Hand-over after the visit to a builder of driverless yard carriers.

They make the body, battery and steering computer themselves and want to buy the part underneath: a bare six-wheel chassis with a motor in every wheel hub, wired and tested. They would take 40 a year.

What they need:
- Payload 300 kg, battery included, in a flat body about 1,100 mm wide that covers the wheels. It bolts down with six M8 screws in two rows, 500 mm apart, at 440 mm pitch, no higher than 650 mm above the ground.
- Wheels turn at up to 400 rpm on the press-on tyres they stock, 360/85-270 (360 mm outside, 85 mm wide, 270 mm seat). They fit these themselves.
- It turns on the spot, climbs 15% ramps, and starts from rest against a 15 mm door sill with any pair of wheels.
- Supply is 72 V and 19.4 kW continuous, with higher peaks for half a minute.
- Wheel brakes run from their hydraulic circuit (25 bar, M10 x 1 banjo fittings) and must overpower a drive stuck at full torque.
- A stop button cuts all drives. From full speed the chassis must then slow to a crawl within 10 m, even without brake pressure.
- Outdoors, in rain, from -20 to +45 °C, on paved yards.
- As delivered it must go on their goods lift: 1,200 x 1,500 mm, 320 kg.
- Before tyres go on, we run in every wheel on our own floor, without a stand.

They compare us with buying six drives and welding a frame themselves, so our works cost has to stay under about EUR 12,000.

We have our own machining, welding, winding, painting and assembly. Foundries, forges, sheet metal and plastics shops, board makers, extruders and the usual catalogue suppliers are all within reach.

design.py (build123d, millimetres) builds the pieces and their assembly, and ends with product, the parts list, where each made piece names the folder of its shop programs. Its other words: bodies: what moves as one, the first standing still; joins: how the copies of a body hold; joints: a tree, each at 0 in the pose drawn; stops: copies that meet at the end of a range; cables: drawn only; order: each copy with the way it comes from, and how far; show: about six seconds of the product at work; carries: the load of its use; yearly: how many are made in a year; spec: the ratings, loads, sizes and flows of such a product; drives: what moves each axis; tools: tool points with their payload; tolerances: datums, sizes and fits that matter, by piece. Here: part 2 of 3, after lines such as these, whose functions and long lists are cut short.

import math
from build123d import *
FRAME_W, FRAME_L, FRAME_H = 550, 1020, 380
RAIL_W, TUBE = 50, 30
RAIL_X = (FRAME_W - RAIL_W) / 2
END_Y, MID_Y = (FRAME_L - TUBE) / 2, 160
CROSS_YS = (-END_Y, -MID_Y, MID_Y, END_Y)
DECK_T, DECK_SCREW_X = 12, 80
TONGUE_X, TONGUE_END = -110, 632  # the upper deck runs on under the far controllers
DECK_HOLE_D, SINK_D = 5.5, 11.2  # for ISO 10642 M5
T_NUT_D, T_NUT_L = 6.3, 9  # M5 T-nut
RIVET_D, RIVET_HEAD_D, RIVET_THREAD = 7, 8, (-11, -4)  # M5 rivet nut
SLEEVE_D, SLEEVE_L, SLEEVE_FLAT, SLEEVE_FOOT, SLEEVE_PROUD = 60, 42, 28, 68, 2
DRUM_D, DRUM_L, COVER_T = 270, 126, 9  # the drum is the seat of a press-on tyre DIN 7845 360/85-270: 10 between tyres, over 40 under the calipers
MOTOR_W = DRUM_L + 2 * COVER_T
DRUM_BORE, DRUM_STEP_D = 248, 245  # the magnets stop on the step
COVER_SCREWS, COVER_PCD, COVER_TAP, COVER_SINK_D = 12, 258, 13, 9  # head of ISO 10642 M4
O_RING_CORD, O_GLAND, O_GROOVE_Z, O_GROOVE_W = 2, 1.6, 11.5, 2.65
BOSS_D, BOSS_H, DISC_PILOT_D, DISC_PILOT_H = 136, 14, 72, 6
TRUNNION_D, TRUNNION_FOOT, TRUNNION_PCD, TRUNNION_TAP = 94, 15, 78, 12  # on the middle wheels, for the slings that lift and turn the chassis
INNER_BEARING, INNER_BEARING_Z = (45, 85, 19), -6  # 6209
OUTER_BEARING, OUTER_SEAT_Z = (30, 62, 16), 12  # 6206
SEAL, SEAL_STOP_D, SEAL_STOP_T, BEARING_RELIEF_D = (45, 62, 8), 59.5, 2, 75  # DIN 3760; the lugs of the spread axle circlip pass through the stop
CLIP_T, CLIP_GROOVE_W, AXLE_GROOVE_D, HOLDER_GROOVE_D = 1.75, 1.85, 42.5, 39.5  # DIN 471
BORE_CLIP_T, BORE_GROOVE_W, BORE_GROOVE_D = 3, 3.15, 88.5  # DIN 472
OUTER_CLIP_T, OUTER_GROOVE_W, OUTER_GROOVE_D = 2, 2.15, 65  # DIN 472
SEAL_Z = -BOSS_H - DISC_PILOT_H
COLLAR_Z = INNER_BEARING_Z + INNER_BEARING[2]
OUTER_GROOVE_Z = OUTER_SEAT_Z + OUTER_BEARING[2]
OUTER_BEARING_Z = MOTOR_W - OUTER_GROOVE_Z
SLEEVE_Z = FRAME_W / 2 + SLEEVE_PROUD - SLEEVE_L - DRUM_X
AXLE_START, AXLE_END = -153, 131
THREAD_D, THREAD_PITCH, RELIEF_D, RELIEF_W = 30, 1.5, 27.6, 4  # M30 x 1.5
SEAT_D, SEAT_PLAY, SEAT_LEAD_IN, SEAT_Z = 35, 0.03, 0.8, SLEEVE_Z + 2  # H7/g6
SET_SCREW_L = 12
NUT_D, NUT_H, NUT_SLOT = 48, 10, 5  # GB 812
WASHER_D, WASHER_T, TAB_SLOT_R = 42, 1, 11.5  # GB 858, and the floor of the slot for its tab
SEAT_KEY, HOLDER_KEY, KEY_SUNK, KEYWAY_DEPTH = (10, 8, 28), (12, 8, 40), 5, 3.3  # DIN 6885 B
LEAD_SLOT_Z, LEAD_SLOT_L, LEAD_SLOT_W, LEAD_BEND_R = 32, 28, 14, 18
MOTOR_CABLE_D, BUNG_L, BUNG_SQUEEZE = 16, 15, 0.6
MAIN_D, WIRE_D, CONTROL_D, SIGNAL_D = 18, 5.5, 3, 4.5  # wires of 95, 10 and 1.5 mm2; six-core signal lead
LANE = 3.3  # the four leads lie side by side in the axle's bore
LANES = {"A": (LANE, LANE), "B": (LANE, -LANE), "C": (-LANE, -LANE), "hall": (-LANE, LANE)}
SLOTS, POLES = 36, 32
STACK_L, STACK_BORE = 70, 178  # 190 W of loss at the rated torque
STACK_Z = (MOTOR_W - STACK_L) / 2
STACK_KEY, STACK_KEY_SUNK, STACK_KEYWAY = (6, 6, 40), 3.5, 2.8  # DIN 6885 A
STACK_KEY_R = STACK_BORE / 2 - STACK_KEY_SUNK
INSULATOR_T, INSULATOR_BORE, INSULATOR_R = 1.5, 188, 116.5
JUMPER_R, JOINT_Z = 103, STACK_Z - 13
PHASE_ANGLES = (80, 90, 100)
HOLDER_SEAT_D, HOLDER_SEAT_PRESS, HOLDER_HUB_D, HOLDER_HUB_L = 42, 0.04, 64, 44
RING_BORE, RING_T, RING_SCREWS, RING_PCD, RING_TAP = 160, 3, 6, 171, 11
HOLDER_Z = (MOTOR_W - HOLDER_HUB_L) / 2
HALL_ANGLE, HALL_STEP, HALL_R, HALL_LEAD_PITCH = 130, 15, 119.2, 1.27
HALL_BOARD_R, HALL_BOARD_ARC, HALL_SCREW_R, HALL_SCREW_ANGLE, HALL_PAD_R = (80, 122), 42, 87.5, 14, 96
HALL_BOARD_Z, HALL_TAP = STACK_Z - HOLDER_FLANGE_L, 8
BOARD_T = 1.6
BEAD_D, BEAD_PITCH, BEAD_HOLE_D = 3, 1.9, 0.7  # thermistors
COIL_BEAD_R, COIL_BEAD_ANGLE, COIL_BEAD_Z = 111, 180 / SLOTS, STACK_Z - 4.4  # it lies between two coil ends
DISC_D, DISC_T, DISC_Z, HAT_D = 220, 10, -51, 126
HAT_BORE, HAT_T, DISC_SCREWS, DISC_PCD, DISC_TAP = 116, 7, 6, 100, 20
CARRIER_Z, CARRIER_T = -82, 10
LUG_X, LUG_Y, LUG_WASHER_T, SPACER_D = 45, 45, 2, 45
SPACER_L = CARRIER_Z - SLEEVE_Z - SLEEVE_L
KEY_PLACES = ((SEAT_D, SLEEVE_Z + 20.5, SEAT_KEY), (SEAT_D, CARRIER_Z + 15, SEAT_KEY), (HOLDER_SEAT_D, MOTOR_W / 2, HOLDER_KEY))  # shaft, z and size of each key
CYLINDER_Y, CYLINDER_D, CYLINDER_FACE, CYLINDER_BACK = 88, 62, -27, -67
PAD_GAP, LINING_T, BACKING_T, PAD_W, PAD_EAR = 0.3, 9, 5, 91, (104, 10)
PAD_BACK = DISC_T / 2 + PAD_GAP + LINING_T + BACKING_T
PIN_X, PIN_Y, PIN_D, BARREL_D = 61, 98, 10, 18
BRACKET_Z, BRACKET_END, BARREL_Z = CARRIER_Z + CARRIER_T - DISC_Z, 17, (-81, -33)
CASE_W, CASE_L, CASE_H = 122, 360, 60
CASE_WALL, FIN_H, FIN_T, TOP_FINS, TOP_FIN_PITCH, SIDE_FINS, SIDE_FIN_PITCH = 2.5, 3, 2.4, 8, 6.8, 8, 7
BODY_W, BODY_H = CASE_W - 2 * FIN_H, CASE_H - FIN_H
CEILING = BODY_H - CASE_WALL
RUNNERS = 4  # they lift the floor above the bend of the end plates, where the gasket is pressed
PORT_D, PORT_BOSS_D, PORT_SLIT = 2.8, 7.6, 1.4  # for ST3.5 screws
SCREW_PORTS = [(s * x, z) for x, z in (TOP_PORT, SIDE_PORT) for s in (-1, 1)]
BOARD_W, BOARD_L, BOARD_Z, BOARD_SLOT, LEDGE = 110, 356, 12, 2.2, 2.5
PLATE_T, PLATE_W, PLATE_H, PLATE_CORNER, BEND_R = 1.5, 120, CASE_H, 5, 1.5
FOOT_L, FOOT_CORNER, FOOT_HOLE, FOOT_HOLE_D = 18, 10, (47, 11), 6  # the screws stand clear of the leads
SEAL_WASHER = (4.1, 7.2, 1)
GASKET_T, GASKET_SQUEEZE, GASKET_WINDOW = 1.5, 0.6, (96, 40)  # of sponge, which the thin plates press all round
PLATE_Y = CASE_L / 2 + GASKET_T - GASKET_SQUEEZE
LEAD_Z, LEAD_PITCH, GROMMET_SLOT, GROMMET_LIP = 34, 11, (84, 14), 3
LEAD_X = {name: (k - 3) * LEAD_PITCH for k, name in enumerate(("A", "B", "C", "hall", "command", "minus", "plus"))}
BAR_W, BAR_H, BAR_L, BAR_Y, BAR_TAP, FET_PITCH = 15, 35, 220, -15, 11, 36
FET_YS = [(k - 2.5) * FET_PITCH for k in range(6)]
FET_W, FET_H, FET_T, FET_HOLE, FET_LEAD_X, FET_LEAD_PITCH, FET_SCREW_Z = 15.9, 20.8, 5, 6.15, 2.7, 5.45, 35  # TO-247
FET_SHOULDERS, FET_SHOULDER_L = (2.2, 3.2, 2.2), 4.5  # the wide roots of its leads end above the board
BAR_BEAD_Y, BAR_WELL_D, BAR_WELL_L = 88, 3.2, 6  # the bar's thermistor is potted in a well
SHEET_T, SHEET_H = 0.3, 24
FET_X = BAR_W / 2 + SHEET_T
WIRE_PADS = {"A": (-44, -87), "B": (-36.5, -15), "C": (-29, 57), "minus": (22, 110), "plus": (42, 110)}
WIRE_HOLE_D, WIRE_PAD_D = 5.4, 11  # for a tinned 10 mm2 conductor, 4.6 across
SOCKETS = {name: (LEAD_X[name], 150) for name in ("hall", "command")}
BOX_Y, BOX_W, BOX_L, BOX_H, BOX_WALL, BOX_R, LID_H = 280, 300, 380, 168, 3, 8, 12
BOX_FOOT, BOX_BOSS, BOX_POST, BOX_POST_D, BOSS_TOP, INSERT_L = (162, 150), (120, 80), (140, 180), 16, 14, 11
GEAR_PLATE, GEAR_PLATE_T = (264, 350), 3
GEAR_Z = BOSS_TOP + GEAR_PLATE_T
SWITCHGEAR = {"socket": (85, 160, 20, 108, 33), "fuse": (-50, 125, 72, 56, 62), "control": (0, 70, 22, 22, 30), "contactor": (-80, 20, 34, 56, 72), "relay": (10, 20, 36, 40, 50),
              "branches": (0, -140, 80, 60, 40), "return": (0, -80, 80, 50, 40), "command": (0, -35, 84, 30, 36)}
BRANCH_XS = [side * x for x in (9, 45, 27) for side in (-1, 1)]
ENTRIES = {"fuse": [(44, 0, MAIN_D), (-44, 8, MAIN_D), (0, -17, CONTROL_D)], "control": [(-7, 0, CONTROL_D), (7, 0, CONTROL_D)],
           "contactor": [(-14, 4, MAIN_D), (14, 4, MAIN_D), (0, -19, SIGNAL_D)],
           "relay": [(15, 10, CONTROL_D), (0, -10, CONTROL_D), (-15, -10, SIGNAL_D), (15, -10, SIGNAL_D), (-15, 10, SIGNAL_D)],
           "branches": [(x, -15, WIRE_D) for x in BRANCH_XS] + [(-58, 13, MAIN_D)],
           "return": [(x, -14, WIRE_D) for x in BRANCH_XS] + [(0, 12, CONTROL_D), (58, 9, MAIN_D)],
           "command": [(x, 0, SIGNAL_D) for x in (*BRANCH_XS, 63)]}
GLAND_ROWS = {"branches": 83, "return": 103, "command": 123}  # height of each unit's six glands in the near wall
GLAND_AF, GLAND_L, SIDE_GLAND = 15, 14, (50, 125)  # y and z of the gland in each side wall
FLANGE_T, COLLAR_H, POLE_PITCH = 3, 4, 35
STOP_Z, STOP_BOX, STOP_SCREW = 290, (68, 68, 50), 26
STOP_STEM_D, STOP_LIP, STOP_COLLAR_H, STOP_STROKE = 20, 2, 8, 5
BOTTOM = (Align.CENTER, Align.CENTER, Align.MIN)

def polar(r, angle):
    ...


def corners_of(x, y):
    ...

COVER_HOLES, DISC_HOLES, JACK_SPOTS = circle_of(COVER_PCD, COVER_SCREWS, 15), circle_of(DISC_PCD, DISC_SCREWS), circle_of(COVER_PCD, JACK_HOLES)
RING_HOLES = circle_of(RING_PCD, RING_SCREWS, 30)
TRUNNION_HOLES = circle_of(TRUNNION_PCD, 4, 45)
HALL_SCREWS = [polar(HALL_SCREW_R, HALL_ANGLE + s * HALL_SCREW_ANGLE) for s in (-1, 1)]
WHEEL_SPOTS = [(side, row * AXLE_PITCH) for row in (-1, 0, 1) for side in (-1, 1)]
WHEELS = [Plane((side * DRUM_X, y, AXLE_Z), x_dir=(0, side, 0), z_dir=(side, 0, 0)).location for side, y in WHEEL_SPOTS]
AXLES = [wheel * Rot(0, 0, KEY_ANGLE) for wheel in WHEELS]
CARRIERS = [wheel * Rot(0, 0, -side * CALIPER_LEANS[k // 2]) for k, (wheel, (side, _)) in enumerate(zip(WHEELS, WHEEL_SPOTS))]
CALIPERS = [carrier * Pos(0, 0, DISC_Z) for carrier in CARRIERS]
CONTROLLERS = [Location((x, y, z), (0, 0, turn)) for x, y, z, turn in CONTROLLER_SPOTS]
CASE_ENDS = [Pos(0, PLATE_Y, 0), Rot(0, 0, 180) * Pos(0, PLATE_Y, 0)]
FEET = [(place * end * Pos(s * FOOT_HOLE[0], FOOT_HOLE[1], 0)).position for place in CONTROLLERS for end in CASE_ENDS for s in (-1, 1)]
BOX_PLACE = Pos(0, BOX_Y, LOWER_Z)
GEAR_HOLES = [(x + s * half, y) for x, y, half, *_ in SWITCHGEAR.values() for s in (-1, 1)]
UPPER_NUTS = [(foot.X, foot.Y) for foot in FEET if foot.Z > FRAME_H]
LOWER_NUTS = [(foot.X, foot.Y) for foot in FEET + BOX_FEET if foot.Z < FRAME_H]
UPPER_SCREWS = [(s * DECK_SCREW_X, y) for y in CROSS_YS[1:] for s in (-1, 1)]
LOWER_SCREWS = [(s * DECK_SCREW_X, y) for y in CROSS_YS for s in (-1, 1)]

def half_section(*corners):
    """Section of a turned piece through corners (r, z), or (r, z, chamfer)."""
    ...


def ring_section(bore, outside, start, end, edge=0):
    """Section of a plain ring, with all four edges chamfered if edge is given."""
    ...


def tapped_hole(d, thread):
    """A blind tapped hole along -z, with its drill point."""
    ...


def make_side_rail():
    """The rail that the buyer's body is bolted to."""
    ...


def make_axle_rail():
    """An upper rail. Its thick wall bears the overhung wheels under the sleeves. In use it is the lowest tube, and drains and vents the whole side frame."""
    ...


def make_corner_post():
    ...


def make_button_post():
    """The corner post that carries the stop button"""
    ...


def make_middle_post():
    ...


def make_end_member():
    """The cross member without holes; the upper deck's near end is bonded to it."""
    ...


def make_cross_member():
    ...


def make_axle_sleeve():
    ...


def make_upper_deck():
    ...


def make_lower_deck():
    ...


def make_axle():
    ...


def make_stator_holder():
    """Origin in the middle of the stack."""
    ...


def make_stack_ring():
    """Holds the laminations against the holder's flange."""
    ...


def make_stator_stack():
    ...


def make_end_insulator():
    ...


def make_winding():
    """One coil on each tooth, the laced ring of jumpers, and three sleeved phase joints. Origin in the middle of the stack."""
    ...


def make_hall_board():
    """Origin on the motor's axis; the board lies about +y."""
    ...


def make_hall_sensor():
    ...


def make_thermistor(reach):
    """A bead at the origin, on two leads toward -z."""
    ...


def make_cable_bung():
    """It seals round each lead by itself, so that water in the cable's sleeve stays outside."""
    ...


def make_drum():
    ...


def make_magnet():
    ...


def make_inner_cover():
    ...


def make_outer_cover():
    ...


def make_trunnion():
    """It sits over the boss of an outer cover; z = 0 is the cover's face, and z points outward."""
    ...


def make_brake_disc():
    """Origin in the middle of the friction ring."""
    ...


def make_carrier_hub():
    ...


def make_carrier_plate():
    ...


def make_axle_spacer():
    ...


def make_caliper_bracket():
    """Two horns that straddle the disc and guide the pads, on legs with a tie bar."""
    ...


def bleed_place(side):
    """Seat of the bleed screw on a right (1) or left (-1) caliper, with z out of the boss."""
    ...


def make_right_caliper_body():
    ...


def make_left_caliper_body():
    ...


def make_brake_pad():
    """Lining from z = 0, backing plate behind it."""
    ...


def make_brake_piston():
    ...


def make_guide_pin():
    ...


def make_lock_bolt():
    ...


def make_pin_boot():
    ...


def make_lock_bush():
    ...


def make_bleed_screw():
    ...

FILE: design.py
# ================================================================ controller
def case_section():
    """The extrusion, x across and y up."""
    inner = BODY_W / 2 - CASE_WALL
    with BuildSketch() as section:
        with Locations((0, CASE_H / 2)):
            Rectangle(BODY_W, BODY_H - FIN_H)
            RectangleRounded(2 * inner, BODY_H - FIN_H - 2 * CASE_WALL, 1.5, mode=Mode.SUBTRACT)
        with Locations((0, FIN_H / 2)), GridLocations((BODY_W - FIN_T) / (RUNNERS - 1), 0, RUNNERS, 1):
            Rectangle(FIN_T, FIN_H)
        with Locations(*[(s * (BODY_W / 2 - FIN_T / 2 - k * TOP_FIN_PITCH), CASE_H - FIN_H / 2 - FIN_T / 3) for s in (-1, 1) for k in range(TOP_FINS)]):
            SlotOverall(FIN_H + 2 * FIN_T / 3, FIN_T, rotation=90)
        with Locations(*[(s * (CASE_W / 2 - FIN_H / 2 - FIN_T / 3), CASE_H / 2 + (k - (SIDE_FINS - 1) / 2) * SIDE_FIN_PITCH) for s in (-1, 1) for k in range(SIDE_FINS)]):
            SlotOverall(FIN_H + 2 * FIN_T / 3, FIN_T)
        with Locations(*[(s * inner, BOARD_Z + BOARD_T / 2 + t * (BOARD_SLOT + LEDGE) / 2) for s in (-1, 1) for t in (-1, 1)]):
            RectangleRounded(2 * LEDGE - 0.2, LEDGE, 0.5)
        with Locations(*SCREW_PORTS):
            Circle(PORT_BOSS_D / 2)
            Circle(PORT_D / 2, mode=Mode.SUBTRACT)
        with Locations(*[Location(port, angle) for port, angle in zip(SCREW_PORTS, (90, 90, 0, 180))]):
            Rectangle(PORT_BOSS_D, PORT_SLIT, align=(Align.MIN, Align.CENTER), mode=Mode.SUBTRACT)
    return section.sketch


def make_controller_case():
    with BuildPart() as case:
        with BuildSketch(Plane.XZ):
            add(case_section())
        extrude(amount=CASE_L / 2, both=True)
        with Locations(*[(0, BAR_Y + y, BODY_H) for y in FET_YS]):
            Hole(4.5 / 2, CASE_WALL + 1)
    return case.part


def make_end_plate():
    """Its inner face is y = 0; the foot points to +y."""
    knee = BEND_R + PLATE_T
    with BuildPart() as plate:
        with BuildSketch(Plane.YZ) as side:
            Polygon((0, 0), (FOOT_L, 0), (FOOT_L, PLATE_T), (PLATE_T, PLATE_T), (PLATE_T, PLATE_H), (0, PLATE_H), align=None)
            fillet(side.vertices().sort_by_distance((0, 0))[0], knee)
            fillet(side.vertices().sort_by_distance((PLATE_T, PLATE_T))[0], BEND_R)
        extrude(amount=PLATE_W / 2, both=True)
        fillet(plate.edges().filter_by(Axis.Y).group_by(Axis.Z)[-1], PLATE_CORNER)
        chamfer(plate.edges().filter_by(Axis.Z).group_by(Axis.Y)[-1], FOOT_CORNER)
        with Locations(*[Location((x, 0, z), (90, 0, 0)) for x, z in SCREW_PORTS]):
            Hole(4 / 2, knee)
        with Locations(*[(s * FOOT_HOLE[0], FOOT_HOLE[1], 0) for s in (-1, 1)]):
            Hole(FOOT_HOLE_D / 2, knee)
    return plate.part


def make_lead_plate():
    with BuildPart() as plate:
        add(make_end_plate())
        with BuildSketch(Plane.XZ):
            with Locations((0, LEAD_Z)):
                SlotOverall(*GROMMET_SLOT)
        extrude(amount=-PLATE_T, mode=Mode.SUBTRACT)
    return plate.part


def make_end_gasket():
    with BuildPart() as gasket:
        with BuildSketch():
            with Locations((0, PLATE_H / 2)):
                RectangleRounded(BODY_W + 2, PLATE_H, 2)
            with Locations((0, BODY_H / 2 - 2)):
                RectangleRounded(*GASKET_WINDOW, 3, mode=Mode.SUBTRACT)
            with Locations(*SCREW_PORTS):
                Circle(4 / 2, mode=Mode.SUBTRACT)
        extrude(amount=GASKET_T)
    return gasket.part


def make_grommet():
    length, height = GROMMET_SLOT
    with BuildPart() as grommet:
        for start, thick, lip in ((-2, 2, 2 * GROMMET_LIP - 2), (0, PLATE_T, 0), (PLATE_T, 3, 2 * GROMMET_LIP)):
            with BuildSketch(Plane.XZ.offset(-start)):
                SlotOverall(length + lip, height + lip)
            extrude(amount=-thick)
        for name, x in LEAD_X.items():
            with Locations(Location((x, 0, 0), (90, 0, 0))):
                Hole((SIGNAL_D if name in SOCKETS else WIRE_D) / 2)
    return grommet.part


def make_heat_bar():
    """Origin in the middle of its top face."""
    with BuildPart() as bar:
        Box(BAR_W, BAR_L, BAR_H, align=(Align.CENTER, Align.CENTER, Align.MAX))
        with Locations(*[(0, y, 0) for y in FET_YS]):
            add(tapped_hole(4, BAR_TAP), mode=Mode.SUBTRACT)
        with Locations(*[Location((0, y, FET_SCREW_Z - CEILING), (0, 90, 0)) for y in FET_YS]):
            Hole(3 / 2)  # M3
        with Locations((0, BAR_BEAD_Y - BAR_Y, -BAR_H)):
            Cylinder(BAR_WELL_D / 2, BAR_WELL_L, align=BOTTOM, mode=Mode.SUBTRACT)
        with Locations((0, BAR_BEAD_Y - BAR_Y, BAR_WELL_L - BAR_H)):
            Cone(BAR_WELL_D / 2, 0, 0.3 * BAR_WELL_D, align=BOTTOM, mode=Mode.SUBTRACT)
    return bar.part


def make_insulating_sheet():
    """A thermal pad of 3.5 W/mK, 0.3 K/W under each transistor. Origin on the line of the screws."""
    with BuildPart() as sheet:
        with BuildSketch():
            with Locations((0, FET_HOLE - FET_H / 2)):
                RectangleRounded(BAR_L - 10, SHEET_H, 1)
            with Locations(*[(y, 0) for y in FET_YS]):
                Circle(3.2 / 2, mode=Mode.SUBTRACT)
        extrude(amount=SHEET_T)
    return sheet.part


def make_mosfet():
    """TO-247: its back is z = 0, its screw hole the origin, its leads point to -y."""
    with BuildPart() as fet:
        with Locations((0, FET_HOLE, 0)):
            Box(FET_W, FET_H, FET_T, align=(Align.CENTER, Align.MAX, Align.MIN))
        Hole(3.6 / 2)
        for k, shoulder in enumerate(FET_SHOULDERS):
            with Locations(((k - 1) * FET_LEAD_PITCH, FET_HOLE - FET_H, FET_LEAD_X)):
                for width, length in ((shoulder, FET_SHOULDER_L), (1.2, FET_SCREW_Z + FET_HOLE - FET_H - BOARD_Z + 1.5)):
                    Box(width, length, 0.6, align=(Align.CENTER, Align.MAX, Align.CENTER))
    return fet.part


def make_controller_board():
    with BuildPart() as board:
        with BuildSketch():
            Rectangle(BOARD_W, BOARD_L)
            with Locations(*[(s * (FET_X + FET_LEAD_X), BAR_Y + y) for s in (-1, 1) for y in FET_YS]), GridLocations(0, FET_LEAD_PITCH, 1, 3):
                Circle(1.5 / 2, mode=Mode.SUBTRACT)
            with Locations(*WIRE_PADS.values()):
                Circle(WIRE_HOLE_D / 2, mode=Mode.SUBTRACT)
            with Locations((0, BAR_BEAD_Y)), GridLocations(BEAD_PITCH, 0, 2, 1):
                Circle(BEAD_HOLE_D / 2, mode=Mode.SUBTRACT)
        extrude(amount=BOARD_T)
    return board.part


# ================================================================ switch box
def make_gear_plate():
    """The switchgear's mounting plate."""
    with BuildPart() as plate:
        with BuildSketch():
            RectangleRounded(*GEAR_PLATE, 10)
        extrude(amount=GEAR_PLATE_T)
        with Locations(*corners_of(*BOX_BOSS)):
            Hole(DECK_HOLE_D / 2)
        with Locations(*GEAR_HOLES):
            Hole(5 / 2)  # M5
    return plate.part


def box_shell(height):
    """An open tray with a post in each corner."""
    with BuildPart() as shell:
        with BuildSketch():
            RectangleRounded(BOX_W, BOX_L, BOX_R)
        extrude(amount=height)
        with BuildSketch(Plane.XY.offset(BOX_WALL)):
            RectangleRounded(BOX_W - 2 * BOX_WALL, BOX_L - 2 * BOX_WALL, BOX_R - BOX_WALL)
            with Locations(*corners_of(*BOX_POST)):
                Circle(BOX_POST_D / 2, mode=Mode.SUBTRACT)
        extrude(amount=height, mode=Mode.SUBTRACT)
    return shell.part


# each gland's seat on the wall, with z outward, and its cable; the last is for the buyer's command lead
GLANDS = [(Location((x, -BOX_L / 2, z), (90, 0, 0)), d) for unit, z in GLAND_ROWS.items() for x, _, d in ENTRIES[unit][:len(BRANCH_XS)]]
GLANDS += [(Location((s * BOX_W / 2, *SIDE_GLAND), (0, s * 90, 0)), SIGNAL_D) for s in (-1, 1)]


def make_switch_box():
    """A stock enclosure as the supplier drills it. Its glands and feet are drawn on, and the sealant round the battery socket is left out"""
    x, _, _, _, height = SWITCHGEAR["socket"]
    with BuildPart() as box:
        add(box_shell(BOX_H))
        with BuildSketch(), Locations(*corners_of(BOX_FOOT[0] - 3, BOX_FOOT[1])):
            RectangleRounded(26, 22, 4)
        extrude(amount=FLANGE_T)
        with Locations(*corners_of(*BOX_BOSS)):
            Cylinder(BOX_POST_D / 2, BOSS_TOP, align=BOTTOM)
        with Locations(*corners_of(*BOX_FOOT)):
            Hole(DECK_HOLE_D / 2)
        for spots, z, d in ((BOX_BOSS, BOSS_TOP, 5), (BOX_POST, BOX_H, 4)):  # brass inserts
            with Locations(*[(*spot, z) for spot in corners_of(*spots)]):
                Hole(d / 2, INSERT_L)
        for seat, d in GLANDS:
            with BuildSketch(Plane(seat)):
                RegularPolygon(GLAND_AF / 2, 6, major_radius=False)
            extrude(amount=GLAND_L)
            with Locations(seat * Pos(0, 0, GLAND_L)):
                Hole(d / 2, GLAND_L + BOX_WALL)
        with BuildSketch(Plane.XZ.offset(-BOX_L / 2)), Locations((x, GEAR_Z + height / 2)):
            RectangleRounded(2 * POLE_PITCH + 0.6, height + 0.6, 3)
        extrude(amount=BOX_WALL, mode=Mode.SUBTRACT)
    return box.part


def make_switch_box_lid():
    """Its top is z = 0. The seal that is foamed into its rim is left out"""
    with BuildPart() as lid:
        add(box_shell(LID_H))
        with Locations(*corners_of(*BOX_POST)):
            Hole(4.5 / 2)
    return lid.part


# ================================================================ bought units
def make_phase_connector():
    with BuildPart() as connector:
        revolve(half_section((0, -24), (5, -24, 1), (5, -4), (6, -2), (6, 24, 1.5), (0, 24)), Axis.Z)
    return connector.part


def make_signal_plug():
    """A mated six-way plug and socket with its latch."""
    with BuildPart() as plug:
        Box(16, 12, 30)
        fillet(plug.edges().filter_by(Axis.Z), 1.5)
        with Locations((0, 7, 3)):
            Box(5, 3, 14)
    return plug.part


# Each unit of the switchgear is its outline with the cover on, its fixing holes and its cable entries
def covered_unit(unit, can=False):
    _, _, half, width, height = SWITCHGEAR[unit]
    with BuildPart() as block:
        with BuildSketch():
            RectangleRounded(2 * half + 16, width, 5)
            with Locations((-half, 0), (half, 0)):
                Circle(DECK_HOLE_D / 2, mode=Mode.SUBTRACT)
        extrude(amount=FLANGE_T)
        if can:
            Cylinder(width / 2 - 0.5, height, align=BOTTOM)
        else:
            Box(2 * half - 18, width - 2, height, align=BOTTOM)
        chamfer(block.edges().group_by(Axis.Z)[-1], 1.5)
        for x, y, d in ENTRIES[unit]:
            with Locations((x, y, height)):
                Cylinder(d / 2 + 1.5, COLLAR_H, align=BOTTOM)
    return block.part


def make_main_fuse():
    return covered_unit("fuse")


def make_control_fuse():
    return covered_unit("control")


def make_fuse_block():
    return covered_unit("branches")


def make_return_bar():
    return covered_unit("return")


def make_command_block():
    return covered_unit("command")


def make_stop_relay():
    return covered_unit("relay")


def make_contactor():
    return covered_unit("contactor", can=True)


def make_battery_socket():
    _, _, half, length, height = SWITCHGEAR["socket"]
    with BuildPart() as socket:
        Box(2 * POLE_PITCH, length, height, align=BOTTOM)
        fillet(socket.edges().filter_by(Axis.Y), 3)
        with Locations((0, length / 2, height / 2)), GridLocations(POLE_PITCH, 0, 2, 1):
            Box(28, 80, 22, mode=Mode.SUBTRACT)
        with Locations((-half, 0, FLANGE_T), (half, 0, FLANGE_T)):
            Hole(DECK_HOLE_D / 2)
            Cylinder(12 / 2, height, align=BOTTOM, mode=Mode.SUBTRACT)
    return socket.part


def make_stop_box():
    with BuildPart() as box:
        Box(*STOP_BOX, align=BOTTOM)
        fillet(box.edges().filter_by(Axis.Z), 6)
        with BuildSketch(Plane.ZY.offset(STOP_BOX[0] / 2)):  # cable gland
            with Locations((STOP_BOX[2] / 2, 0)):
                RegularPolygon(GLAND_AF / 2, 6, major_radius=False)
        extrude(amount=GLAND_L)
        with Locations((0, 0, STOP_BOX[2])):
            Cylinder(STOP_STEM_D / 2 + 4, STOP_COLLAR_H, align=BOTTOM)
        with Locations((0, 0, STOP_BOX[2] + STOP_COLLAR_H)):
            Hole(STOP_STEM_D / 2, STOP_COLLAR_H)
        with Locations((0, 0, STOP_BOX[2] - STOP_STROKE)):
            Cylinder(STOP_STEM_D / 2 + STOP_LIP, STOP_STROKE + STOP_LIP, align=BOTTOM, mode=Mode.SUBTRACT)
        with Locations((0, -STOP_SCREW, FLANGE_T), (0, STOP_SCREW, FLANGE_T)):
            Hole(DECK_HOLE_D / 2)
            Cylinder(11 / 2, STOP_BOX[2], align=BOTTOM, mode=Mode.SUBTRACT)
    return box.part


def make_stop_button():
    stem, head = STOP_STEM_D / 2 - 0.1, STOP_COLLAR_H + STOP_STROKE
    with BuildPart() as button:
        revolve(half_section((0, 0), (stem + STOP_LIP, 0), (stem + STOP_LIP, STOP_LIP), (stem, STOP_LIP), (stem, head), (20, head), (20, head + 12, 4), (0, head + 12)), Axis.Z)
    return button.part


# ================================================================ standard parts
def make_screw(d, length, head_d, head_h, key=0, dome=0):
    """A screw with a round head: hexagon socket of size key, or a cross recess."""
    with BuildPart() as screw:
        revolve(half_section((0, -length), (d / 2, -length, 0.1 * d), (d / 2, 0), (head_d / 2, 0), (head_d / 2, head_h), (0, head_h)), Axis.Z)
        fillet(screw.edges().group_by(Axis.Z)[-1], dome or 0.1 * d)
        with BuildSketch(Plane.XY.offset(head_h)):
            if key:
                RegularPolygon(key / 2, 6, major_radius=False)
            else:
                Rectangle(0.8 * d, 0.2 * d)
                Rectangle(0.2 * d, 0.8 * d)
        extrude(amount=-0.55 * head_h, mode=Mode.SUBTRACT)
    return screw.part


def make_sunk_screw(d, length, head_d, key):
    with BuildPart() as screw:
        revolve(half_section((0, -length), (d / 2, -length, 0.1 * d), (d / 2, (d - head_d) / 2), (head_d / 2, 0), (0, 0)), Axis.Z)
        with BuildSketch():
            RegularPolygon(key / 2, 6, major_radius=False)
        extrude(amount=-0.4 * d, mode=Mode.SUBTRACT)
    return screw.part


def make_caliper_bolt():
    with BuildPart() as bolt:
        with BuildSketch():
            RegularPolygon(16 / 2, 6, major_radius=False)
        extrude(amount=6.4)
        revolve(half_section((0, 0), (10, 0), (10, 5.2), (8, 6.4), (0, 6.4)), Axis.Z, mode=Mode.INTERSECT)
        revolve(half_section((0, -25), (5, -25, 0.6), (5, 0), (0, 0)), Axis.Z)
    return bolt.part


def make_rod(d, length, key=0):
    with BuildPart() as rod:
        revolve(half_section((0, -length), (d / 2, -length, 0.6), (d / 2, 0, 0.6), (0, 0)), Axis.Z)
        if key:
            with BuildSketch():
                RegularPolygon(key / 2, 6, major_radius=False)
            extrude(amount=-key, mode=Mode.SUBTRACT)
    return rod.part


def make_ring(bore, outside, width, edge=0):
    with BuildPart() as ring:
        revolve(ring_section(bore, outside, 0, width, edge), Axis.Z)
    return ring.part


def make_axle_nut():
    with BuildPart() as nut:
        revolve(ring_section(THREAD_D, NUT_D, 0, NUT_H, 1), Axis.Z)
        with PolarLocations(NUT_D / 2, 4):
            Box(NUT_SLOT, NUT_SLOT, 3 * NUT_H, mode=Mode.SUBTRACT)
    return nut.part


def make_tab_washer():
    """Its inner tab lies in the axle's slot, and one outer tab is bent into the nut; the idle tabs are left off"""
    width, bend = NUT_SLOT - 0.2, (NUT_D - NUT_SLOT) / 2 + 0.1
    with BuildPart() as washer:
        revolve(ring_section(THREAD_D + 0.5, WASHER_D, 0, WASHER_T), Axis.Z)
        with BuildSketch(Plane.YZ):
            Polygon((TAB_SLOT_R + 0.25, 0), (bend, 0), (bend, -5), (bend + WASHER_T, -5), (bend + WASHER_T, WASHER_T), (TAB_SLOT_R + 0.25, WASHER_T), align=None)
        extrude(amount=width / 2, both=True)
    return washer.part


def make_t_nut():
    """Without its four prongs"""
    with BuildPart() as nut:
        revolve(half_section((2.5, -1.2), (8.5, -1.2), (8.5, 0), (T_NUT_D / 2, 0), (T_NUT_D / 2, T_NUT_L), (2.5, T_NUT_L)), Axis.Z)
    return nut.part


def make_rivet_nut():
    """Without its knurl and the bulge that it forms behind the wall"""
    end, start = RIVET_THREAD
    with BuildPart() as nut:
        revolve(half_section((2.5, end), (RIVET_D / 2, end, 0.4), (RIVET_D / 2, (RIVET_D - RIVET_HEAD_D) / 2), (RIVET_HEAD_D / 2, 0), (2.9, 0), (2.9, start), (2.5, start)), Axis.Z)
    return nut.part


def make_key(width, height, length, round_ends=False):
    with BuildPart() as key:
        with BuildSketch(Plane.ZX):
            (SlotOverall if round_ends else Rectangle)(length, width)
        extrude(amount=height)
    return key.part


def make_inner_ring(bore, outside, width):
    return make_ring(bore, bore + 0.32 * (outside - bore), width, 1)


def make_outer_ring(bore, outside, width):
    """The outer ring with its balls and both seals."""
    inside, land = (bore + 0.33 * (outside - bore)) / 2, (bore + 0.7 * (outside - bore)) / 2
    with BuildPart() as ring:
        revolve(half_section((inside, 0.6), (land, 0.6), (land, 0), (outside / 2, 0, 1), (outside / 2, width, 1), (land, width), (land, width - 0.6), (inside, width - 0.6)), Axis.Z)
    return ring.part


def make_circlip(bore, outside, thick):
    """At its mean width and without its lugs"""
    with BuildPart() as clip:
        revolve(ring_section(bore, outside, 0, thick), Axis.Z, 335)
    return clip.part


def make_lip_seal():
    shaft, outside, width = SEAL
    with BuildPart() as seal:
        revolve(half_section((shaft / 2 + 1.5, 0), (outside / 2, 0), (outside / 2, width, 0.6), (outside / 2 - 2, width), (outside / 2 - 2, 2), (shaft / 2 + 3.5, 2),
                             (shaft / 2 + 3, width - 1), (shaft / 2 + 1, width - 1), (shaft / 2, width - 2), (shaft / 2, width - 2.5)), Axis.Z)
    return seal.part


def make_o_ring(bore):
    with BuildPart() as ring:
        Torus(bore / 2 - O_GLAND + O_RING_CORD / 2, O_RING_CORD / 2)
    return ring.part


# ================================================================ harness
SLEEVE_RUNS = [
    [(-180, -370, 408), (-145, -330, 350), (-100, -300, 290), (-55, -265, 210), (-40, -320, 150)],
    [(180, -370, 408), (145, -400, 340), (110, -380, 280), (60, -265, 230), (40, -320, 160)],
    [(-175, 0, 408), (-135, 15, 480), (-100, 60, 500), (-97, 115, 500)],
    [(170, 0, 408), (160, 80, 445), (175, 130, 475), (171, 165, 490)],
    [(-170, 370, 408), (-160, 450, 450), (-165, 530, 480), (-185, 590, 485)],
    [(180, 370, 408), (150, 400, 490), (60, 480, 500), (0, 540, 500)],
]
# middle of each wheel's row of plugs, the way from motor to controller, and the way along the row; no lead stands higher than the calipers
PLUG_ROWS = [
    ((-50, -435, 110), (-1, -0.4, -0.2), (0, -0.5, 1)),
    ((50, -435, 115), (1, -0.4, -0.2), (0, -0.5, 1)),
    ((-160, 215, 505), (-1, 0.1, -0.1), (0, 1, 0.6)),
    ((85, 250, 508), (-1, 0, 0), (0, 1, 0.6)),
    ((-135, 685, 485), (1, 0.2, 0), (0, 0.6, 1)),
    ((10, 665, 500), (1, 0.5, 0), (0, 0, 1)),
]
PLUG_PITCH, PHASE_COLOURS = 17, {"A": "yellow", "B": "green", "C": "blue"}


def plug_places(wheel):
    middle, along, row = map(Vector, PLUG_ROWS[wheel])
    along = along.normalized()
    row = (row - along * row.dot(along)).normalized()
    return [Plane(middle + row * PLUG_PITCH * (k - 1.5), x_dir=row, z_dir=along).location for k in range(4)]


def at(place, *point):
    return (place * Pos(*point)).position


def cable(d, colour, *corners):
    """A cable along a run of corners, each rounded as widely as its legs allow."""
    corners = [Vector(c) for c in corners]
    legs = [b - a for a, b in zip(corners, corners[1:])]
    turns = [math.tan(math.radians(a.get_angle(b)) / 2) + 1e-6 for a, b in zip(legs, legs[1:])]
    room = [leg.length / (a + b or 1) for leg, a, b in zip(legs, [0] + turns, turns + [0])]
    marks = [(corners[0], legs[0])]
    for k, turn in enumerate(turns):
        reach = min(room[k], room[k + 1]) * turn
        marks += [(corners[k + 1] - legs[k].normalized() * reach, legs[k]), (corners[k + 1] + legs[k + 1].normalized() * reach, legs[k + 1])]
    marks.append((corners[-1], legs[-1]))
    marks = [mark for mark, after in zip(marks, marks[1:]) if (after[0] - mark[0]).length > 1] + marks[-1:]
    return {"d": d, "finish": f"{colour} plastic", "through": [["frame", [round(v, 1) for v in p], [round(v, 3) for v in way.normalized()]] for p, way in marks]}


def terminal(unit, n, over):
    """The last two corners of a wire that comes down into a unit's cover from the height over in the switch box."""
    x, y, _, _, height = SWITCHGEAR[unit]
    dx, dy, _ = ENTRIES[unit][n]
    return [at(BOX_PLACE, x + dx, y + dy, z) for z in (over, GEAR_Z + height + COLLAR_H)]


def wheel_cables(k):
    """All that joins wheel k to its controller, and the controller to the switchgear."""
    axle, box, plugs, (side, _) = AXLES[k], CONTROLLERS[k], plug_places(k), WHEEL_SPOTS[k]
    sleeve = [at(axle, 0, 0, AXLE_START), *map(Vector, SLEEVE_RUNS[k])]
    mouth, ahead = sleeve[-1], (sleeve[-1] - sleeve[-2]).normalized()
    cables = [cable(MOTOR_CABLE_D, "black", *sleeve)]
    for (name, (x, y)), plug, angle in zip(LANES.items(), plugs, (*PHASE_ANGLES, HALL_ANGLE)):
        d, colour, half = (WIRE_D, PHASE_COLOURS[name], 24) if name in PHASE_COLOURS else (SIGNAL_D, "black", 15)
        start = (*polar(JUMPER_R - 4.5, angle), JOINT_Z) if name in PHASE_COLOURS else (*polar(HALL_PAD_R, angle), HALL_BOARD_Z - BOARD_T - SIGNAL_D / 2)
        z = LEAD_SLOT_Z + LANE - y
        cables.append(cable(d, colour, *[at(axle, *p) for p in (start, (*polar(76, angle), start[2]), (x, 42, z), (x, y, z), (x, y, LEAD_SLOT_Z - LEAD_BEND_R), (x, y, AXLE_START))]))
        cables.append(cable(d, colour, mouth, mouth + ahead * 40, at(plug, 0, 0, -half - 35), at(plug, 0, 0, -half)))
        cables.append(cable(d, colour, *lead_inside(box, name), at(box, LEAD_X[name], PLATE_Y + 50, LEAD_Z), at(plug, 0, 0, half + 45), at(plug, 0, 0, half)))
    for n, (name, d, colour, unit) in enumerate((("plus", WIRE_D, "red", "branches"), ("minus", WIRE_D, "black", "return"), ("command", SIGNAL_D, "purple", "command"))):
        shift, inside = 8 * n, terminal(unit, k, GLAND_ROWS[unit])
        x, _, z = inside[0]
        gland = [(x, BOX_Y - BOX_L / 2 + y, z) for y in (-GLAND_L, BOX_WALL)]
        out = at(box, LEAD_X[name], PLATE_Y + (28 + shift, 28 + shift, TONGUE_END + 8 - PLATE_Y - box.position.Y)[k // 2], LEAD_Z)
        way = ([(x, out.Y, z)],
               [(side * (175 + shift), out.Y, out.Z), (side * (175 + shift), 40, z), (x, 40, z)],
               [(out.X, out.Y, 338 - shift), (x, 320, 338 - shift), (x, 20 + 2 * shift, 338 - shift), (x, 20 + 2 * shift, z)])[k // 2]
        cables.append(cable(d, colour, *lead_inside(box, name), out, *way, *gland, *inside))
    return cables


def lead_inside(box, name):
    """A lead's way from the board up to the grommet."""
    x, y = {**WIRE_PADS, **SOCKETS}[name]
    foot = BOARD_Z + BOARD_T + (7 if name in SOCKETS else 0)
    bends = [] if name in SOCKETS else [(x, max(y + 22, 115), LEAD_Z), (LEAD_X[name], 165, LEAD_Z)]
    return [at(box, *p) for p in ((x, y, foot), (x, y, LEAD_Z), *bends)] + ([at(box, LEAD_X[name], 175, LEAD_Z)] if name in SOCKETS else [])


STOP_PLACE = Plane((-RAIL_X, FRAME_L / 2, STOP_Z), x_dir=(-1, 0, 0), z_dir=(0, 1, 0)).location


def supply_cables():
    x, y, _, length, height = SWITCHGEAR["socket"]
    high, low, (gland_y, gland_z) = 153, 112, SIDE_GLAND
    back = lambda s: [at(BOX_PLACE, x + s * POLE_PITCH / 2, y - length / 2 - out, z) for out, z in ((0, GEAR_Z + height / 2), (60, GEAR_Z + height / 2), (60, high))]
    link = lambda d, colour, start, end, over: cable(d, colour, *terminal(*start, over)[::-1], *terminal(*end, over))
    return [
        cable(MAIN_D, "red", *back(-1), *terminal("fuse", 0, high)),
        link(MAIN_D, "red", ("fuse", 1), ("contactor", 0), high),
        link(MAIN_D, "red", ("contactor", 1), ("branches", 6), high),
        cable(MAIN_D, "black", *back(1), *terminal("return", 7, high)),
        link(CONTROL_D, "red", ("fuse", 2), ("control", 0), 98),
        link(CONTROL_D, "red", ("control", 1), ("relay", 0), 86),
        link(CONTROL_D, "black", ("relay", 1), ("return", 6), 86),
        link(SIGNAL_D, "grey", ("relay", 2), ("contactor", 2), low),
        link(SIGNAL_D, "grey", ("relay", 3), ("command", 6), 90),
        cable(SIGNAL_D, "grey", *[at(STOP_PLACE, -STOP_BOX[0] / 2 - GLAND_L - out, 0, STOP_BOX[2] / 2) for out in (0, 16)],
              *[at(BOX_PLACE, across, gland_y, gland_z) for across in (-BOX_W / 2 - 40, -BOX_W / 2 - GLAND_L, -40)], *terminal("relay", 4, gland_z)),
    ]


# ================================================================ assembly
FLIP = Rot(0, 180, 0)
OUTER_END = Pos(0, 0, MOTOR_W) * FLIP
HALL_PLACE = Rot(0, 0, HALL_ANGLE - 90) * Pos(0, 0, HALL_BOARD_Z) * FLIP
BAR_FACES = [Plane((s * BAR_W / 2, BAR_Y, FET_SCREW_Z), x_dir=(0, s, 0), z_dir=(s, 0, 0)).location for s in (-1, 1)]
FET_PLACES = [face * Pos(y, 0, SHEET_T) for face in BAR_FACES for y in FET_YS]
SIDES = [side for side, _ in WHEEL_SPOTS]
PLATE_SCREWS = [end * Pos(x, PLATE_T, z) * Rot(-90, 0, 0) for end in CASE_ENDS for x, z in SCREW_PORTS]
BAR_SCREWS = [Pos(0, BAR_Y + y, BODY_H) for y in FET_YS]
CALIPER_BOLTS = [c * Pos(s * LUG_X, LUG_Y, CARRIER_Z) * FLIP for c in CARRIERS for s in (-1, 1)]
STOP_SCREWS = [STOP_PLACE * Pos(0, s * STOP_SCREW, 0) for s in (-1, 1)]
LID_PLACE = BOX_PLACE * Pos(0, 0, BOX_H + LID_H)
GEAR_SCREWS = [BOX_PLACE * Pos(x, y, z) for spots, z in ((corners_of(*BOX_BOSS), GEAR_Z), (GEAR_HOLES, GEAR_Z + FLANGE_T), (corners_of(*BOX_FOOT), FLANGE_T)) for x, y in spots]
BAR_BEAD_Z = CEILING - BAR_H + BAR_WELL_L / 2
DECK_SCREWS = [Pos(x, y, z) for z, spots in ((TUBE, LOWER_SCREWS), (FRAME_H, UPPER_SCREWS)) for x, y in spots]


def lying(origin, along, outward):
    """A frame tube along one axis, with its y side facing outward."""
    return Plane(origin, x_dir=along, z_dir=Vector(along).cross(Vector(outward))).location


if __name__ == "__main__":
    side_rail, axle_rail, corner_post, middle_post, cross_member = make_side_rail(), make_axle_rail(), make_corner_post(), make_middle_post(), make_cross_member()
    sleeve, axle, holder, stack, insulator, winding = make_axle_sleeve(), make_axle(), make_stator_holder(), make_stator_stack(), make_end_insulator(), make_winding()
    hall_board, hall_sensor, drum, magnet = make_hall_board(), make_hall_sensor(), make_drum(), make_magnet()
    inner_cover, outer_cover, disc, trunnion = make_inner_cover(), make_outer_cover(), make_brake_disc(), make_trunnion()
    carrier_hub, carrier_plate, spacer = make_carrier_hub(), make_carrier_plate(), make_axle_spacer()
    bracket, left_body, right_body, pad, piston = make_caliper_bracket(), make_left_caliper_body(), make_right_caliper_body(), make_brake_pad(), make_brake_piston()
    guide_pin, lock_bolt, boot, bush, bleed_screw = make_guide_pin(), make_lock_bolt(), make_pin_boot(), make_lock_bush(), make_bleed_screw()
    case, end_plate, lead_plate, gasket, grommet = make_controller_case(), make_end_plate(), make_lead_plate(), make_end_gasket(), make_grommet()
    heat_bar, sheet, mosfet, board = make_heat_bar(), make_insulating_sheet(), make_mosfet(), make_controller_board()
    connector, plug, nut, t_nut, rivet_nut, seal = make_phase_connector(), make_signal_plug(), make_axle_nut(), make_t_nut(), make_rivet_nut(), make_lip_seal()
    inner_o_ring, outer_o_ring = make_o_ring(DRUM_STEP_D), make_o_ring(DRUM_BORE)
    coil_bead, bar_bead = make_thermistor(COIL_BEAD_Z - HALL_BOARD_Z + BOARD_T + 1), make_thermistor(BAR_BEAD_Z - BOARD_Z + 1)
    key, holder_key, stack_key = make_key(*SEAT_KEY), make_key(*HOLDER_KEY), make_key(*STACK_KEY, round_ends=True)
    inner_race, inner_shell, outer_race, outer_shell = make_inner_ring(*INNER_BEARING), make_outer_ring(*INNER_BEARING), make_inner_ring(*OUTER_BEARING), make_outer_ring(*OUTER_BEARING)

    axle_clip, holder_clip, bore_clip = make_circlip(AXLE_GROOVE_D, 52, CLIP_T), make_circlip(HOLDER_GROOVE_D, 49, CLIP_T), make_circlip(78, BORE_GROOVE_D, BORE_CLIP_T)
    outer_clip, stack_ring = make_circlip(55, OUTER_GROOVE_D, OUTER_CLIP_T), make_stack_ring()
    washer, lug_washer, seal_washer = make_tab_washer(), make_ring(10.5, 20, LUG_WASHER_T), make_ring(*SEAL_WASHER)
    bung, lid_screw = make_cable_bung(), make_screw(4, 20, 8, 3.1, dome=1.6)
    cover_screw, disc_screw = make_sunk_screw(4, 20, COVER_SINK_D, 2.5), make_screw(8, 25, 13, 8, 6)
    small_screw, pan_screw, plate_screw = make_screw(3, 8, 5.6, 2.4, dome=1.2), make_screw(4, 12, 8, 3.1, dome=1.6), make_screw(3.5, 13, 6.6, 2.9, dome=1.3)
    long_screw, deck_screw, caliper_bolt = make_screw(3, 12, 5.6, 2.4, dome=1.2), make_sunk_screw(5, 25, SINK_D, 3), make_caliper_bolt()
    set_screw, foot_screw = make_rod(8, SET_SCREW_L, 4), make_screw(5, 12, 9.5, 3.7, dome=1.9)
    gear = {name: BOX_PLACE * Pos(x, y, GEAR_Z) for name, (x, y, *_) in SWITCHGEAR.items()}

    assembly = Compound(children=[
        *[lying((s * RAIL_X, 0, TUBE / 2), (0, 1, 0), (0, 0, -1)) * side_rail for s in (-1, 1)],  # Side rail
        *[lying((s * RAIL_X, 0, FRAME_H - TUBE / 2), (0, s, 0), (0, 0, 1)) * axle_rail for s in (-1, 1)],  # Axle rail
        *[lying((s * RAIL_X, t * END_Y, FRAME_H / 2), (0, 0, 1), (0, t, 0)) * corner_post for s, t in ((-1, -1), (1, -1), (1, 1))],  # Corner post
        lying((-RAIL_X, END_Y, FRAME_H / 2), (0, 0, 1), (0, 1, 0)) * make_button_post(),  # Button post-1
        *[lying((s * RAIL_X, y, FRAME_H / 2), (0, 0, 1), (0, s, 0)) * middle_post for s in (-1, 1) for y in (-MID_Y, MID_Y)],  # Middle post
        *[Pos(0, y, z) * cross_member for z, ys in ((TUBE / 2, CROSS_YS), (FRAME_H - TUBE / 2, CROSS_YS[1:])) for y in ys],  # Cross member
        Pos(0, CROSS_YS[0], FRAME_H - TUBE / 2) * make_end_member(),  # End member-1
        *[w * Pos(0, 0, SLEEVE_Z) * sleeve for w in WHEELS],  # Axle sleeve
        Pos(0, 0, TUBE) * make_lower_deck(),  # Lower deck-1
        Pos(0, 0, FRAME_H) * make_upper_deck(),  # Upper deck-1
        *[place * rivet_nut for place in DECK_SCREWS + STOP_SCREWS],  # Rivet nut
        *[place * Pos(0, 0, DECK_T) * deck_screw for place in DECK_SCREWS],  # Deck screw, thread lock
        *[Pos(x, y, z) * t_nut for z, spots in ((TUBE, LOWER_NUTS), (FRAME_H, UPPER_NUTS)) for x, y in spots],  # T-nut

        *[w * axle for w in AXLES],  # Axle
        *[w * Pos(0, shaft / 2 - KEY_SUNK, z) * key for w in AXLES for shaft, z, _ in KEY_PLACES[:2]],  # Key
        *[w * Pos(0, shaft / 2 - KEY_SUNK, z) * holder_key for w in AXLES for shaft, z, _ in KEY_PLACES[2:]],  # Holder key
        *[w * Rot(0, 0, 90) * Pos(0, STACK_KEY_R, MOTOR_W / 2) * stack_key for w in AXLES],  # Stack key
        *[w * Pos(0, 0, MOTOR_W / 2) * holder for w in AXLES],  # Stator holder
        *[w * Pos(0, 0, HOLDER_Z + HOLDER_HUB_L) * holder_clip for w in AXLES],  # Holder circlip
        *[w * Pos(0, 0, STACK_Z) * stack for w in AXLES],  # Stator stack
        *[w * Pos(0, 0, STACK_Z + STACK_L) * stack_ring for w in AXLES],  # Stack ring
        *[w * Pos(x, y, STACK_Z + STACK_L + RING_T) * long_screw for w in AXLES for x, y in RING_HOLES],  # Ring screw, thread lock
        *[w * Pos(0, 0, z) * insulator for w in AXLES for z in (STACK_Z - INSULATOR_T, STACK_Z + STACK_L)],  # End insulator
        *[w * Pos(0, 0, MOTOR_W / 2) * winding for w in AXLES],  # Stator winding
        *[w * HALL_PLACE * hall_board for w in AXLES],  # Hall board
        *[w * Rot(0, 0, HALL_ANGLE + k * HALL_STEP) * Pos(HALL_R, 0, STACK_Z) * hall_sensor for w in AXLES for k in (-1, 0, 1)],  # Hall sensor
        *[w * Rot(0, 0, HALL_ANGLE - COIL_BEAD_ANGLE) * Pos(COIL_BEAD_R, 0, COIL_BEAD_Z) * coil_bead for w in AXLES],  # Winding thermistor
        *[w * Pos(x, y, HALL_BOARD_Z - BOARD_T) * FLIP * small_screw for w in AXLES for x, y in HALL_SCREWS],  # Hall board screw, thread lock
        *[w * Pos(0, 0, AXLE_START + 2) * bung for w in AXLES],  # Cable bung
        *[w * Pos(0, 0, INNER_BEARING_Z) * inner_race for w in WHEELS],  # Inner bearing inner ring
        *[w * Pos(0, 0, INNER_BEARING_Z) * inner_shell for w in WHEELS],  # Inner bearing outer ring
        *[w * Pos(0, 0, OUTER_BEARING_Z) * outer_race for w in WHEELS],  # Outer bearing inner ring
        *[w * Pos(0, 0, OUTER_BEARING_Z) * outer_shell for w in WHEELS],  # Outer bearing outer ring
        *[w * Pos(0, 0, INNER_BEARING_Z - CLIP_T) * axle_clip for w in WHEELS],  # Axle circlip
        *[w * Pos(0, 0, COLLAR_Z) * bore_clip for w in WHEELS],  # Bore circlip
        *[w * OUTER_END * Pos(0, 0, OUTER_GROOVE_Z) * outer_clip for w in WHEELS],  # Outer circlip
        *[w * Pos(0, 0, SEAL_Z) * seal for w in WHEELS],  # Lip seal
        *[w * Pos(0, 0, COVER_T) * drum for w in WHEELS],  # Drum
        *[w * Rot(0, 0, 360 * k / POLES) * Pos(0, 0, STACK_Z) * magnet for w in WHEELS for k in range(POLES)],  # Magnet
        *[w * inner_cover for w in WHEELS],  # Inner cover
        *[w * OUTER_END * outer_cover for w in WHEELS],  # Outer cover
        *[w * Pos(0, 0, O_GROOVE_Z + O_GROOVE_W / 2) * inner_o_ring for w in WHEELS],  # Inner cover O-ring
        *[w * OUTER_END * Pos(0, 0, O_GROOVE_Z + O_GROOVE_W / 2) * outer_o_ring for w in WHEELS],  # Outer cover O-ring
        *[w * end * Pos(x, y, 0) * FLIP * cover_screw for w in WHEELS for end in (Pos(), OUTER_END) for x, y in COVER_HOLES],  # Cover screw, thread lock
        *[w * Pos(0, 0, MOTOR_W) * trunnion for w in WHEELS[2:4]],  # Trunnion
        *[w * Pos(x, y, MOTOR_W + TRUNNION_FOOT) * deck_screw for w in WHEELS[2:4] for x, y in TRUNNION_HOLES],  # Trunnion screw, locking patch
        *[w * Pos(0, 0, DISC_Z) * disc for w in WHEELS],  # Brake disc
        *[w * Pos(x, y, -BOSS_H - HAT_T) * FLIP * disc_screw for w in WHEELS for x, y in DISC_HOLES],  # Disc screw, thread lock
        *[c * Pos(0, 0, CARRIER_Z) * carrier_hub for c in CARRIERS],  # Carrier hub
        *[c * Pos(0, 0, CARRIER_Z) * carrier_plate for c in CARRIERS],  # Carrier plate
        *[w * Pos(0, 0, CARRIER_Z - SPACER_L) * spacer for w in WHEELS],  # Axle spacer
        *[w * Pos(0, 0, SLEEVE_Z - WASHER_T) * washer for w in AXLES],  # Axle washer
        *[w * Pos(0, 0, SLEEVE_Z - WASHER_T - NUT_H) * nut for w in AXLES],  # Axle nut
        *[w * Pos(0, (SEAT_D - SEAT_PLAY) / 2 + SET_SCREW_L, SLEEVE_Z + SLEEVE_L / 2) * Rot(-90, 0, 0) * set_screw for w in WHEELS],  # Set screw, thread lock

        *[c * bracket for c in CALIPERS],  # Caliper bracket
        *[c * left_body for c in CALIPERS[0::2]],  # Left caliper body
        *[c * right_body for c in CALIPERS[1::2]],  # Right caliper body
        *[c * turn * Pos(0, 0, DISC_T / 2 + PAD_GAP) * pad for c in CALIPERS for turn in (FLIP, Pos())],  # Brake pad
        *[c * Pos(0, CYLINDER_Y, -PAD_BACK) * piston for c in CALIPERS],  # Brake piston
        *[c * Pos(-s * PIN_X, PIN_Y, BRACKET_Z) * guide_pin for c, s in zip(CALIPERS, SIDES)],  # Guide pin
        *[c * Pos(-s * PIN_X, PIN_Y, BRACKET_Z) * boot for c, s in zip(CALIPERS, SIDES)],  # Pin boot
        *[c * Pos(s * PIN_X, PIN_Y, BRACKET_Z) * lock_bolt for c, s in zip(CALIPERS, SIDES)],  # Lock bolt
        *[c * Pos(s * PIN_X, PIN_Y, BRACKET_Z) * bush for c, s in zip(CALIPERS, SIDES)],  # Lock bush
        *[c * bleed_place(s) * bleed_screw for c, s in zip(CALIPERS, SIDES)],  # Bleed screw
        *[place * lug_washer for place in CALIPER_BOLTS],  # Caliper washer
        *[place * Pos(0, 0, LUG_WASHER_T) * caliper_bolt for place in CALIPER_BOLTS],  # Caliper bolt, thread lock

        *[c * case for c in CONTROLLERS],  # Controller case
        *[c * CASE_ENDS[0] * lead_plate for c in CONTROLLERS],  # Lead plate
        *[c * CASE_ENDS[1] * end_plate for c in CONTROLLERS],  # End plate
        *[c * end * Rot(90, 0, 0) * gasket for c in CONTROLLERS for end in CASE_ENDS],  # End gasket
        *[c * place * seal_washer for c in CONTROLLERS for place in PLATE_SCREWS + BAR_SCREWS],  # Sealing washer
        *[c * place * Pos(0, 0, SEAL_WASHER[2]) * plate_screw for c in CONTROLLERS for place in PLATE_SCREWS],  # Plate screw
        *[c * Pos(0, PLATE_Y, LEAD_Z) * grommet for c in CONTROLLERS],  # Lead grommet
        *[c * Pos(0, 0, BOARD_Z) * board for c in CONTROLLERS],  # Controller board
        *[c * Pos(0, BAR_Y, CEILING) * heat_bar for c in CONTROLLERS],  # Heat bar
        *[c * Pos(0, BAR_BEAD_Y, BAR_BEAD_Z) * bar_bead for c in CONTROLLERS],  # Bar thermistor
        *[c * face * sheet for c in CONTROLLERS for face in BAR_FACES],  # Insulating sheet
        *[c * place * mosfet for c in CONTROLLERS for place in FET_PLACES],  # MOSFET
        *[c * place * Pos(0, 0, FET_T) * long_screw for c in CONTROLLERS for place in FET_PLACES],  # MOSFET screw, thread lock
        *[c * place * Pos(0, 0, SEAL_WASHER[2]) * pan_screw for c in CONTROLLERS for place in BAR_SCREWS],  # Bar screw, thread lock
        *[Pos(foot + (0, 0, PLATE_T)) * foot_screw for foot in FEET],  # Foot screw, thread lock
        *[place * connector for k in range(6) for place in plug_places(k)[:3]],  # Phase connector
        *[plug_places(k)[3] * plug for k in range(6)],  # Hall plug

        BOX_PLACE * make_switch_box(),  # Switch box-1
        BOX_PLACE * Pos(0, 0, BOSS_TOP) * make_gear_plate(),  # Gear plate-1
        LID_PLACE * FLIP * make_switch_box_lid(),  # Switch box lid-1
        *[LID_PLACE * Pos(x, y) * lid_screw for x, y in corners_of(*BOX_POST)],  # Lid screw, locking patch
        gear["socket"] * make_battery_socket(),  # Battery socket-1
        gear["fuse"] * make_main_fuse(),  # Main fuse-1
        gear["control"] * make_control_fuse(),  # Control fuse-1
        gear["contactor"] * make_contactor(),  # Contactor-1
        gear["relay"] * make_stop_relay(),  # Stop relay-1
        gear["branches"] * make_fuse_block(),  # Fuse block-1
        gear["return"] * make_return_bar(),  # Return bar-1
        gear["command"] * make_command_block(),  # Command block-1
        STOP_PLACE * make_stop_box(),  # Stop box-1
        STOP_PLACE * Pos(0, 0, STOP_BOX[2]) * make_stop_button(),  # Stop button-1
        *[place * foot_screw for place in GEAR_SCREWS + [seat * Pos(0, 0, FLANGE_T) for seat in STOP_SCREWS]],  # Switchgear screw, locking patch
    ])


# ================================================================ product
def of(piece, k, each=1):
    """The copies of a piece that belong to wheel or controller k."""
    return [f"{piece}-{k * each + n + 1}" for n in range(each)]


def put(copies, way, travel, **more):
    return {"put": copies, "from": [round(v, 4) for v in way], "travel": travel, **more}


def toward(place, *way):
    return at(place, *way) - place.position


def made(folder, material, finish):
    return {"folder": folder, "material": material, "finish": finish}


def bought(name, finish, material, grams, **more):
    return {"bought": name, "finish": finish, "material": material, "grams": grams, **more}


def bands(*seats):
    """Tolerances of round seats about z, each (diameter, z, band)."""
    return {"features": [{"at": [d / 2, 0, z], "size": band} for d, z, band in seats]}


def thread(male, d, pitch, start, end):
    return {"male": male, "d": d, "pitch": pitch, "from": list(start), "to": list(end)}


WHEEL_NAMES = [f"{row} {side}" for row in ("near", "middle", "far") for side in ("left", "right")]
BLUE, SILVER, GOLD, BLACK = "#1d4f9c paint", "#b9bcc6 paint", "#c9b46e paint", "black plastic"
STEEL, STRONG_STEEL = "mild steel S235", "structural steel S355"
CALIPER = "floating disc brake caliper with pads, 48 mm piston, yellow zinc plated"
STOP = "emergency stop button, 40 mm latching mushroom head, two break contacts, in its box"
UP, DOWN = (0, 0, 1), (0, 0, -1)
PAYLOAD, WHEEL_LOAD = 300, 2900  # kg and N; the frame is unsprung, so on a crest two wheels bear it all
bodies, joins, joints, stops, drives, order = {"frame": []}, [], [], [], [], []

side_frames = [(["Side rail-1", "Axle rail-1"], ["Corner post-1", "Button post-1"], ["Middle post-1", "Middle post-2"]),
               (["Side rail-2", "Axle rail-2"], ["Corner post-2", "Corner post-3"], ["Middle post-3", "Middle post-4"])]
members = [of("Cross member", 0, 4), ["End member-1", "Cross member-5", "Cross member-6", "Cross member-7"]]
# MAG welds. Each sleeve is welded all round, with no stop at a corner: a 4 mm throat along both toes and under its outer end,
# and a 3 mm throat across its inner end, which the wheel's load lifts. That bead stays under the axle's washer and nut.
for k, (rails, corners, middles) in enumerate(side_frames):
    sleeves = [f"Axle sleeve-{n}" for n in range(k + 1, 7, 2)]
    joins += [[post, rail, "weld"] for post in corners + middles for rail in rails] + [[sleeve, rails[1], "weld"] for sleeve in sleeves]
    joins += [[member, rail, "weld"] for level, rail in zip(members, rails) for member in level]
    order.append({"group": f"side frame {k + 1}", "steps": [{"put": rails[:1]}, put(corners + middles, UP, 40), put(rails[1:], UP, 40), put(sleeves, UP, 20)]})
# Each side frame is bored and faced while it is still flat; three bars through opposite sleeves then hold both in line for the cross members.
order += [{"put": ["@side frame 1"]}, put(members[0] + members[1], (1, 0, 0), 40), put(["@side frame 2"], (1, 0, 0), 40)]

rivet_nuts = of("Rivet nut", 0, len(DECK_SCREWS + STOP_SCREWS))
nut_tubes = [f"Cross member-{n}" for n in range(1, 8) for _ in range(2)] + 2 * ["Button post-1"]
joins += [[nut, tube, "press"] for nut, tube in zip(rivet_nuts, nut_tubes)]  # each is upset behind the wall by a setting tool
order += [put(rivet_nuts[:-2], UP, 15), put(rivet_nuts[-2:], (0, 1, 0), 15)]
